**Hand-over note: eight-tube PCR strips**

I visited a diagnostics laboratory that runs 0.2 mL PCR reactions in rows of eight. They want throwaway strips of eight tubes with caps, 5 million sets a year, at 3 euro cents a set before packing.

**Fit.** Their cyclers, racks and rotors take tubes at 9 mm pitch, within 0.1 mm, with twelve rows side by side, also at 9 mm. The tube form is fixed: 21 mm long, 6.0 mm across the shoulder, and a 17 degree (included) cone over the last 11 mm. Well mouths vary from 5.6 to 6.4 mm. A closed set may be 86 mm long. The heated lid accepts caps up to 4 mm above the tube rims and presses about 5 N on each.

**Use.**
- 0.2 mL of liquid must stay clear of the closed cap.
- A 50 microlitre sample should lag the block by no more than 6 s.
- Fluorescence is read from above, so they want as much light back as possible.
- Tubes stay sealed at 95 °C. With the lid lifted, they would like the caps to hold twice the inside pressure.
- A thumb closes each tube with at most 20 N, though some people will push with 50 N. Opening takes at most 10 N at the fingertip.
- Filled strips are spun at 2,000 g and stored at -20 °C.
- Empty, open tubes survive one autoclave run at 121 °C, and wiping with ethanol or bleach.
- Users must be able to tell tube 1 from tube 8, open or closed.

**Our side.** We are a clean-room plastics moulder. Nobody is free for hand assembly: goods go from press to bag. The thinnest wall that we fill reliably is 0.25 mm. No release agent is allowed.

The designer's answer:

**What heat, thumb and rotor do to a tube**

The block fixes the outside of each tube, so the free choices are the wall, the closure and whatever joins the row.

Air closed in at 20 °C and heated to 95 °C reaches 368/293 = 1.26 bar, and water vapour adds 0.85 bar. That is about 1.1 bar above the room. On a 5.5 mm bore it pushes the cap with 0.11 × 23.8 = 2.6 N.

In the rotor, 0.2 mL stands 13.7 mm deep. The pressure at the tip is 1000 × 2000 × 9.81 × 0.0137 = 0.27 MPa.

**Clear caps, white tubes**

Light leaves through the top, so the cap should be clear. The tube should be white, to send stray light back up. One moulding with hinged caps would be a single colour, or need a second shot. Its open caps would also be in the way: collars 7.4 mm wide leave only 1.6 mm between rows, so a 7.2 mm cap folded open would cover the next row's mouths.

I therefore make two strips, one of tubes and one of caps, each a single moulding.

Both are medical polypropylene. Polystyrene softens near 100 °C and fails the autoclave. Polycarbonate survives it but is nearly twice as stiff, which would take my closing estimate of 13 N to about 23 N, over the limit. Using polypropylene for both also gives both rows similar shrinkage, so their pitches stay close.

**A wall that lets the heat through**

A 50 microlitre sample wets about 64 mm² of the wall. Through 0.25 mm of polypropylene (0.2 W/mK) that passes 0.0002 × 64 / 0.25 = 0.05 W/K. The sample stores 0.21 J/K, so the wall delays it by about 4 s. A 0.5 mm wall would take 8 s and miss the target. The cone is therefore 0.25 mm thick, our filling limit.

The hoop stress in the cone stays below 1.5 MPa in the rotor. At 95 °C it is 0.11 × 2.67 / 0.25 = 1.2 MPa at the top of the cone. The upper wall is about 0.32 mm thick. A collar 1.4 mm high stiffens the mouth.

**A seal without a gasket**

Soft rings would seal easily, but they mean 40 million extra pieces a year and someone to fit them. The cost aim rules them out, so the plug itself must seal.

A smooth plug would hold by friction alone, with nothing behind it when the plastic softens. I give the hollow plug a 5.6 mm bead near its end and the tube a 5.4 mm holding ring, 2.45 mm below the rim. Behind the ring the bore steps out to a 5.52 mm seat. The bead snaps in there and stays squeezed by 0.08 mm on the diameter.

The ring lies about 1 mm below the collar, where the tube wall is thin enough to give. The plug wall is also thin, 0.28 mm at the neck. The bore narrows at about 4 degrees a side, so the squeeze builds gradually. By the collar's foot the bead has taken only 0.04 of its 0.2 mm. Its full width passes the ring 0.25 mm before the flange lands on the rim, so the seal is made before the stop is reached.

I estimate 13 N to close a cap and 19 N to pull it straight out, both to be tested.

A bigger bead would hold better, but it has to strip from its mould. At 5.6 mm over a 5.35 mm neck it is squeezed by 4.5%. Doubling its overhang on the ring needs a 5.8 mm bead and 7.8%, beyond the 5% that I allow.

**A dome under the thumb**

A flat clear lid 0.55 mm thick would see about 0.75 × 50 / (π × 0.55²) = 39 MPa under a 50 N thumb, above polypropylene's yield of about 30 MPa. A dome carries the load mostly in compression. Its wall is 0.55 mm at the crown and thins to about 0.4 mm near the edge: 2.2 MPa × 3.6 / (2 × 0.4) = 10 MPa. It stands on a short drum, and its top is 3.2 mm above the tube rim, under the lid's 4 mm.

**Opening one cap at a time**

Pulled off together on a stiff bar, eight caps need 8 × 19 = 152 N. They have to leave one by one, so the strip must bend between them.

A single strap on the centreline has only 1.8 mm between flanges. Bent 25 degrees at 0.8 mm thick, it strains 0.4 × 0.44 / 1.8 = 10%. Two bowed tethers, each 1.1 × 0.8 mm, span about 3.5 mm and strain 5%. Their bow also gives a little lengthwise, which takes up pitch errors. A small round lug reaches into each window between them.

The pull tabs end 0.9 mm beyond the tube strip's tabs. A lip 0.8 mm deep under each end gives the fingertip a hold. I estimate 7 N there to free the end cap; the others are pulled through their tethers, with a shorter lever, and need somewhat more.

**Joining the tubes and marking the ends**

The tubes are joined by two bowed arms and a short bridge in each gap, all 1 mm thick. Spread arms keep the row straighter in plan than one central strap of the same plastic. The links lie 0.4 mm below the rims, clear of the caps.

One tube tab has a 1.2 mm hole. One pull tab has a 0.3 mm rib underneath that goes over it, and the clear plastic shows both.

**Two moulds that strip their own undercuts**

Five million sets from a tool of eight impressions is 625,000 shots a year. At an assumed 10 s each that is about 1,740 hours per tool, which justifies hardened steel and hot runners.

- **Tube strip:** it parts under the collars and links, which share one level for that reason. Each tube is gated at its tip, so that the melt rises evenly round the long core pin. A side gate would push the pin off centre. The collars and upper walls have about half a degree of draft. The ring stretches 0.12 / 5.4 = 2% as the stripper plate pushes the strip off its pins.
- **Cap strip:** it parts at the top of the flanges. It is gated at the flange edges, away from bead and dome, and a blade shears the gate tabs at take-out. The core pins draw first, so the beads can then squeeze inward out of their bushes.

**From press to bench**

There are no bought parts. Both strips cool straight, are inspected and leak-tested by sample, and are bagged separately. The user racks and fills the tubes, lays the caps on the mouths and presses each dome until its flange touches the rim.

**Check against the brief**

- **Tube form, 9 mm pitch and rows:** met in nominal sizes; the widest point is 7.4 mm. In wells of 5.6 to 6.4 mm the cone seats up to 0.2 / tan 8.5° = 1.3 mm higher or lower. The 0.1 mm on pitch is to be tested on mouldings.
- **Length 86 mm:** met, 77.6 mm over the pull tabs.
- **Caps 4 mm above the rims:** met, 3.2 mm, all at one height.
- **0.2 mL clear of the cap:** met with the tubes upright; there is 0.29 mL under the plug.
- **Lag of 6 s:** to be tested. The wall alone takes 4 s, which leaves 2 s for contact with the well and for the liquid itself.
- **Light back:** to be tested.
- **Sealed at 95 °C under the lid:** to be tested. The lid's 5 N alone exceeds the 2.6 N push.
- **Twice the pressure with the lid lifted:** missed. Hot polypropylene has about a sixth of its cold stiffness, so a cap holds roughly 3 N against 2.6 N, and only about 2.5 N if bead and ring are each 0.02 mm off the wrong way. The strip should cool before the lid is opened, but someone will open it early, and a cap that lets go sprays hot sample. Twice the push would take a cold pull of 2 × 2.6 × 6 = 31 N and raise the end cap's 7 N to about 7 × 31 / 19 = 11 N, over the opening limit, so a bigger bead is no cure. The miss stays open: the closure must change, or the laboratory must say whether it can work with a warning, printed on the cap bags, to keep the lid shut until the block is down to 60 °C: vapour then adds only 0.20 bar, and even with the air still at 95 °C the push is 0.046 × 23.8 = 1.1 N. Samples must also show that the caps stay on when the lid is lifted at 95 °C.
- **Closing at 20 N, opening at 10 N:** to be tested; I estimate 13 N to close and 7 N to free the end cap. The others are pulled at mid-tether, 8.2 mm from the far rim instead of the tab's 11 mm, and need about 7 × 11 / 8.2 = 9.4 N, so they decide the opening test. With bead and ring 0.02 mm off the other way, the overhang is 0.24 mm and the pull about 11 N, over the limit. Before release the bead must shrink, which costs hot hold, or the inner caps need a better lever.
- **A 50 N thumb:** to be tested. The flange bears on the rim's narrow flat with about 14 MPa, and the tube's wall carries about 12 MPa where it enters the smallest well. Bending at the dome's edge comes on top of its 10 MPa.
- **2,000 g:** to be tested in the rotor; the hoop stress is low, under 1.5 MPa.
- **-20 °C, autoclave, ethanol and bleach:** polypropylene suits the heat and the wipes, but turns brittle in the cold; to be tested on mouldings.
- **Telling the ends apart:** met, by hole and rib.
- **3 cents:** not costed. Two mouldings, no gasket, no assembly and 1.4 g of plastic serve it, but plastic, press time and tools have yet to be priced.

Three more weak spots stay open:
- Bead, ring and seat must each be held to 0.02 mm, far closer than general moulding, or the 0.08 mm squeeze wanders too far. A trial impression must show this before the full tools are cut.
- At 7 N the pull tab sees 7 × 3.4 / 0.58 = 41 MPa at its root, so it will curl. It must grow from 0.8 to about 1.2 mm, which gives 7 × 3.4 / 1.3 = 18 MPa.
- A cap that tilts out needs about 0.3 mm of give from tethers and links, which only samples can confirm.

design.py (build123d, millimetres) builds the pieces and their assembly, and ends with product, the parts list, where each made piece names the folder of its shop programs. Its other words: bodies: what moves as one, the first standing still; joints: a tree, each at 0 in the pose drawn; holds_by: the pair that keeps a setting, or hand, or load; loose: taken away before the rest moves; flexible: thin and springy; stops: copies that meet at the end of a range; order: each copy with the way it comes from, and how far; show: about six seconds of the product at work; bends: pressed aside as the other moves; limbs: a latch, tab or flap that bends as part of its piece; yearly: how many are made in a year; spec: the ratings, loads, sizes and flows of such a product.

FILE: design.py
import math

from build123d import *


COUNT, PITCH = 8, 9  # standard "pitch 9": cycler block, rack, eight-channel pipette
ROW = (COUNT - 1) * PITCH
DRAFT = 0.5
SLOPE = math.tan(math.radians(DRAFT))

# Tube strip: z = 0 is the top of the collars
TUBE_H, SHOULDER_D, CONE_H, CONE_ANGLE = 21, 6, 11, 17  # standard "tube 0.2": the cone bears in the block's well
UPPER_H = TUBE_H - CONE_H
CONE_WALL = 0.25  # thin, to pass the block's heat
COLLAR_D, COLLAR_H, COLLAR_R = 7.4, 1.4, 0.3
MOUTH_D, LEAD_IN, BORE_D = 6, 0.5, 5.7  # the bead enters the stiff collar freely
RING_D, RING_DEPTH = 5.4, 2.45  # the bore narrows gently to a holding ring, in the thin wall under the collar
SEAT_D, SEAT_DEPTH = 5.52, 2.6  # the bead snaps in behind the ring and seals here
LINK_T, LINK_R = 1, 0.2
ARM_D, ARM_W, BRIDGE_W = 7.3, 0.8, 1
TAB_L, TAB_W, TAB_R = 6.4, 5, 0.8  # length from the last tube's axis
MARK_D, MARK_X = 1.2, ROW / 2 + 4.8  # a hole in one tab tells the strip's ends apart

# Cap strip: z = 0 is the underside of the flanges, which land on the collars
FLANGE_D, FLANGE_T = 7.2, 0.8
PLUG_H, ROOT_D = 3, 5.8
BEAD_D, BEAD_TOP, NOSE_R = 5.6, 2.7, 0.15  # 0.2 over the ring and 0.08 over the seat, each held to 0.02
NECK_D, NECK_END = 5.35, 2.2  # clear of the ring, and within 5% of the bead, which strips from the mould
NECK_BORE, PLUG_BORE = 4.8, 5  # the plug is thin and flares at its end, so that the bead gives
DOME_WALL = 0.55  # bears a thumb's 50 N
DOME_D, DRUM_H, DOME_RISE, DOME_R, FOOT_R = 5.4, 1.2, 1.2, 1, 0.2
EAVE_H = FLANGE_T + DRUM_H
CROWN_H = EAVE_H + DOME_RISE
TETHER_D, TETHER_W, BLEND_R = 7.2, 1.1, 0.3
LUG_D, LUG_X = 2.2, 3.3  # from a cap's axis: a round lug reaches into each window
PULL_L, PULL_W, PULL_R = 7.3, 5.4, 0.6  # length from the last cap's axis
LIP_L, LIP_W, LIP_H = 0.6, 3.4, 0.8
RIB_W, RIB_H = 2.8, 0.3  # a low rib under one pull tab marks the end that goes over the hole
END_X = ROW / 2 + PULL_L

# Use
FREE, PEEL = 20, 25
ENTRY, LIFT = 1.7, 10  # the caps' height where the beads meet the bores, and when they are taken away
PIVOT_X, PIVOT_Z = PITCH - COLLAR_D / 2, LINK_T - COLLAR_H


def make_tube():
    """One tube: collar, lead-in, holding ring, bead seat, drafted upper wall, thin cone and round tip."""
    half = math.radians(CONE_ANGLE / 2)
    tip_r = (SHOULDER_D / 2 * math.cos(half) - CONE_H * math.sin(half)) / (1 - math.sin(half))
    flank = 90 - CONE_ANGLE / 2
    neck = (SHOULDER_D / 2 + UPPER_H * SLOPE, -COLLAR_H)
    with BuildPart() as tube:
        with BuildSketch(Plane.XZ) as section:
            with BuildLine():
                tip = CenterArc((0, tip_r - TUBE_H), tip_r, -90, flank)
                floor = CenterArc((0, tip_r - TUBE_H), tip_r - CONE_WALL, -90, flank)
                cone = PolarLine(floor @ 1, SEAT_D / 2 - UPPER_H * SLOPE - (floor @ 1).X, flank,
                                 length_mode=LengthMode.HORIZONTAL)
                Polyline(tip @ 1, (SHOULDER_D / 2, -UPPER_H), neck,
                         (COLLAR_D / 2, -COLLAR_H), (COLLAR_D / 2 - COLLAR_H * SLOPE, 0), (MOUTH_D / 2, 0),
                         (BORE_D / 2, -LEAD_IN), (RING_D / 2, -RING_DEPTH), (SEAT_D / 2, -SEAT_DEPTH), cone @ 1)
                Line(tip @ 0, floor @ 0)
            make_face()
            fillet(section.vertices().group_by(Axis.Y)[-1], COLLAR_R)
            fillet(section.vertices().sort_by_distance(neck)[0], LINK_R)
        revolve(axis=Axis.Z)
    return tube.part


def make_tube_strip():
    with BuildPart() as strip:
        # Links (two bowed arms and a bridge in each gap) and end tabs
        with BuildSketch(Plane.XY.offset(-COLLAR_H)):
            with GridLocations(PITCH, 0, COUNT - 1, 1):
                Circle(ARM_D / 2)
                Circle(ARM_D / 2 - ARM_W, mode=Mode.SUBTRACT)
                Rectangle(ARM_D - ARM_W, BRIDGE_W)
            with GridLocations(ROW + TAB_L, 0, 2, 1):
                RectangleRounded(TAB_L, TAB_W, TAB_R)
        extrude(amount=LINK_T)
        fillet(strip.edges().group_by(Axis.Z)[-1], LINK_R)
        with Locations((MARK_X, 0)):
            Hole(MARK_D / 2)
        # The links end inside the collars
        with GridLocations(PITCH, 0, COUNT, 1):
            Hole((COLLAR_D + MOUTH_D) / 4)
            add(make_tube())
    return strip.part


def make_cap():
    """One cap without its flange: hollow plug with a sealing bead, drum and dome."""
    with BuildPart() as cap:
        with BuildSketch(Plane.XZ) as section:
            with BuildLine():
                outer = TangentArc((0, CROWN_H), (DOME_D / 2 - DRUM_H * SLOPE, EAVE_H), tangent=(1, 0))
                inner = TangentArc((0, CROWN_H - DOME_WALL), (DOME_D / 2 - DOME_WALL, EAVE_H), tangent=(1, 0))
                Polyline(inner @ 1, (NECK_BORE / 2, -NECK_END), (PLUG_BORE / 2, -PLUG_H), (BEAD_D / 2, -PLUG_H),
                         (BEAD_D / 2, -BEAD_TOP), (NECK_D / 2, -NECK_END), (NECK_D / 2 + NECK_END * SLOPE, -LEAD_IN),
                         (ROOT_D / 2, 0), (DOME_D / 2, FLANGE_T), outer @ 1)
                Line(outer @ 0, inner @ 0)
            make_face()
            fillet(section.vertices().sort_by_distance((BEAD_D / 2, -PLUG_H))[0], NOSE_R)
            fillet(section.vertices().sort_by_distance(outer @ 1)[0], DOME_R)
            fillet(section.vertices().sort_by_distance(inner @ 1)[0], DOME_R - DOME_WALL)
        revolve(axis=Axis.Z)
    return cap.part


def make_cap_strip():
    with BuildPart() as strip:
        # Flanges, two bowed tethers and a lug in each gap, and pull tabs
        with BuildSketch() as web:
            with GridLocations(PITCH, 0, COUNT - 1, 1):
                Circle(TETHER_D / 2)
                Circle(TETHER_D / 2 - TETHER_W, mode=Mode.SUBTRACT)
            with GridLocations(PITCH, 0, COUNT, 1):
                Circle(FLANGE_D / 2)
            with Locations((PITCH / 2 - LUG_X, 0)), GridLocations(PITCH, 0, COUNT - 1, 1):
                Circle(LUG_D / 2)
            with GridLocations(ROW + PULL_L, 0, 2, 1):
                RectangleRounded(PULL_L, PULL_W, PULL_R)
            fillet(web.vertices().filter_by(lambda v: abs(v.Y) > BLEND_R and abs(v.X) < (ROW + FLANGE_D) / 2), BLEND_R)
        extrude(amount=FLANGE_T)
        # A lip for the fingertip under each pull tab, just past the tube strip's tab
        with BuildSketch():
            with GridLocations(2 * END_X - LIP_L, 0, 2, 1):
                Rectangle(LIP_L, LIP_W)
        extrude(amount=-LIP_H, taper=2 * DRAFT)
        # The rib that tells the ends apart
        with BuildSketch():
            with Locations((MARK_X, 0)):
                Rectangle(LIP_L, RIB_W)
        extrude(amount=-RIB_H, taper=2 * DRAFT)
        with GridLocations(PITCH, 0, COUNT, 1):
            Hole((NECK_D + NECK_BORE) / 4)
            add(make_cap())
        rings = strip.edges().filter_by(GeomType.CIRCLE).filter_by(lambda e: e.is_closed)
        fillet(rings.filter_by(lambda e: math.isclose(e.radius, DOME_D / 2)), FOOT_R)  # the domes' feet
    return strip.part


TILT = math.atan((COLLAR_D - SHOULDER_D) / 2 / (UPPER_H - COLLAR_H))
LYING = Location((0, 0, COLLAR_D / 2 * math.cos(TILT) + COLLAR_H * math.sin(TILT)), (90 - math.degrees(TILT), 0, 0))
OUT, ACROSS = [0, -math.cos(TILT), math.sin(TILT)], [0, math.sin(TILT), math.cos(TILT)]


def place(x, y, z):
    return list((LYING * Pos(x, y, z)).position)


if __name__ == "__main__":
    assembly = Compound(children=[
        LYING * make_tube_strip(),  # Tube strip-1
        LYING * make_cap_strip(),  # Cap strip-1
    ])

SEAL = ["Cap strip-1", "Tube strip-1"]
TUBE_GRIP = place(-ROW / 2, COLLAR_D / 2, -COLLAR_H / 2)
DOME_TOP = place(PITCH / 2, 0, CROWN_H)
product = {
    "name": "PCR 8-strip tubes, 0.2 mL, with domed cap strip",
    "yearly": 5000000,
    "pieces": {
        "Tube strip": {"folder": "tube_strip", "material": "PP medical", "finish": "white plastic"},
        "Cap strip": {"folder": "cap_strip", "material": "PP medical", "finish": "clear", "flexible": True},
    },
    "bodies": {"tubes": ["Tube strip-1"], "caps": ["Cap strip-1"]},
    "joints": [{"name": "caps", "type": "slide", "on": "tubes", "moves": "caps", "at": place(PITCH / 2, 0, 0), "axis": OUT,
                "range": [0, LIFT], "loose": True, "holds_by": SEAL}],  # each bead is snapped in behind its ring
    "stops": [{"joint": "caps", "at": 0, "between": SEAL}],
    "bends": [SEAL],  # plug and tube give 0.1 a side as the bead passes the ring; tethers and links take up 0.3 more as a cap tilts
    "limbs": [{"name": "end cap", "of": "Cap strip-1", "box": [[(ROW - PITCH) / 2, -PITCH, -PITCH], [ROW, PITCH, PITCH]],
               "at": place(ROW / 2 - PIVOT_X, 0, PIVOT_Z), "axis": [-a for a in ACROSS], "range": [0, FREE]},
              {"name": "peel", "of": "Cap strip-1", "box": [[-ROW, -PITCH, -PITCH], [0, PITCH, PITCH]],
               "at": place(PIVOT_X - PITCH / 2, 0, PIVOT_Z), "axis": ACROSS, "range": [0, PEEL]}],
    "order": [{"put": ["Tube strip-1"]}, {"put": ["Cap strip-1"], "from": OUT, "travel": LIFT}],
    "show": [{"move": {"peel": PEEL}, "seconds": 1}, {"move": {"peel": PEEL}, "seconds": 1},
             {"move": {"end cap": FREE}, "seconds": 0.6}, {"move": {"caps": LIFT}, "seconds": 0.9},
             {"move": {"caps": 0}, "seconds": 1}, {"move": {"peel": 0}, "seconds": 0.9},
             {"move": {"end cap": 0}, "seconds": 0.6}],
    "spec": {
        "size": [2 * END_X, None, None], "grams": 1.4,
        "mates": [["Tube strip-1", "tube 0.2"], ["Tube strip-1", "pitch 9"]],
        "wetted": SEAL, "meets": ["water", "ethanol", "bleach", "autoclave"],
        "range_c": [-20, 121], "bar": 1.1, "rcf": 2000,  # 121 C uncapped only; capped to 105 C, under the cycler's lid
        "loads": [{"in": "Tube strip-1", "bar": 1.1}],  # air and vapour at 95 C
        # Moved straight, a bead goes in with 13 N and comes out with 19 N (3 N at 95 C); tilted, it takes less
        "acts": [
            {"act": "tube into hole", "mate": "tube 0.2 hole", "grip": "Tube strip-1", "at": TUBE_GRIP,
             "by": ["cones seating in the wells"], "curve": [[0, 0], [CONE_H - 0.5, 0], [CONE_H, 2]], "source": "estimate"},
            {"act": "lay the cap strip on the mouths", "joint": "caps", "from": LIFT, "to": ENTRY, "grip": "Cap strip-1",
             "at": DOME_TOP, "hold": "Tube strip-1", "by": [SEAL], "curve": [[LIFT, 0], [ENTRY, 0]], "source": "worked"},
            {"act": "strip cap", "joint": "end cap", "from": FREE, "to": 0, "grip": "Cap strip-1",
             "at": place(ROW / 2, 0, CROWN_H), "hold": "Tube strip-1", "by": [SEAL],
             "curve": [[FREE, -0.5], [15, 1], [10, 5], [6, 10], [3, 10], [1, 1], [0, 15]], "source": "worked"},
            {"act": "or press all eight with a capping tool", "joint": "caps", "from": ENTRY, "to": 0, "grip": "Cap strip-1",
             "at": DOME_TOP, "hold": "Tube strip-1", "by": [SEAL],
             "curve": [[s, COUNT * n] for s, n in [[ENTRY, 0], [1, 6.5], [0.35, 13], [0.2, 2], [0.1, 1], [0, 15]]],
             "source": "worked"},
            {"act": "tube from hole", "mate": "tube 0.2 hole", "grip": "Tube strip-1", "at": TUBE_GRIP,
             "by": ["cones sticking in the wells"], "curve": [[0, 3], [0.5, 0], [CONE_H, 0]], "source": "estimate"},
            {"act": "peel a cap", "joint": "end cap", "from": 0, "to": FREE, "grip": "Cap strip-1",
             "at": place(END_X, 0, -LIP_H), "hold": "Tube strip-1", "by": [SEAL],
             "curve": [[0, 4], [1.5, 7], [3, 5], [6, 3], [12, 1.5], [FREE, 1]], "source": "worked"},
            {"act": "lift the freed cap strip away", "joint": "caps", "from": ENTRY, "to": LIFT, "grip": "end cap",
             "at": place(END_X, 0, -LIP_H), "hold": "Tube strip-1", "by": [SEAL],
             "curve": [[ENTRY, 0], [LIFT, 0]], "source": "worked"},
        ],
    },
}
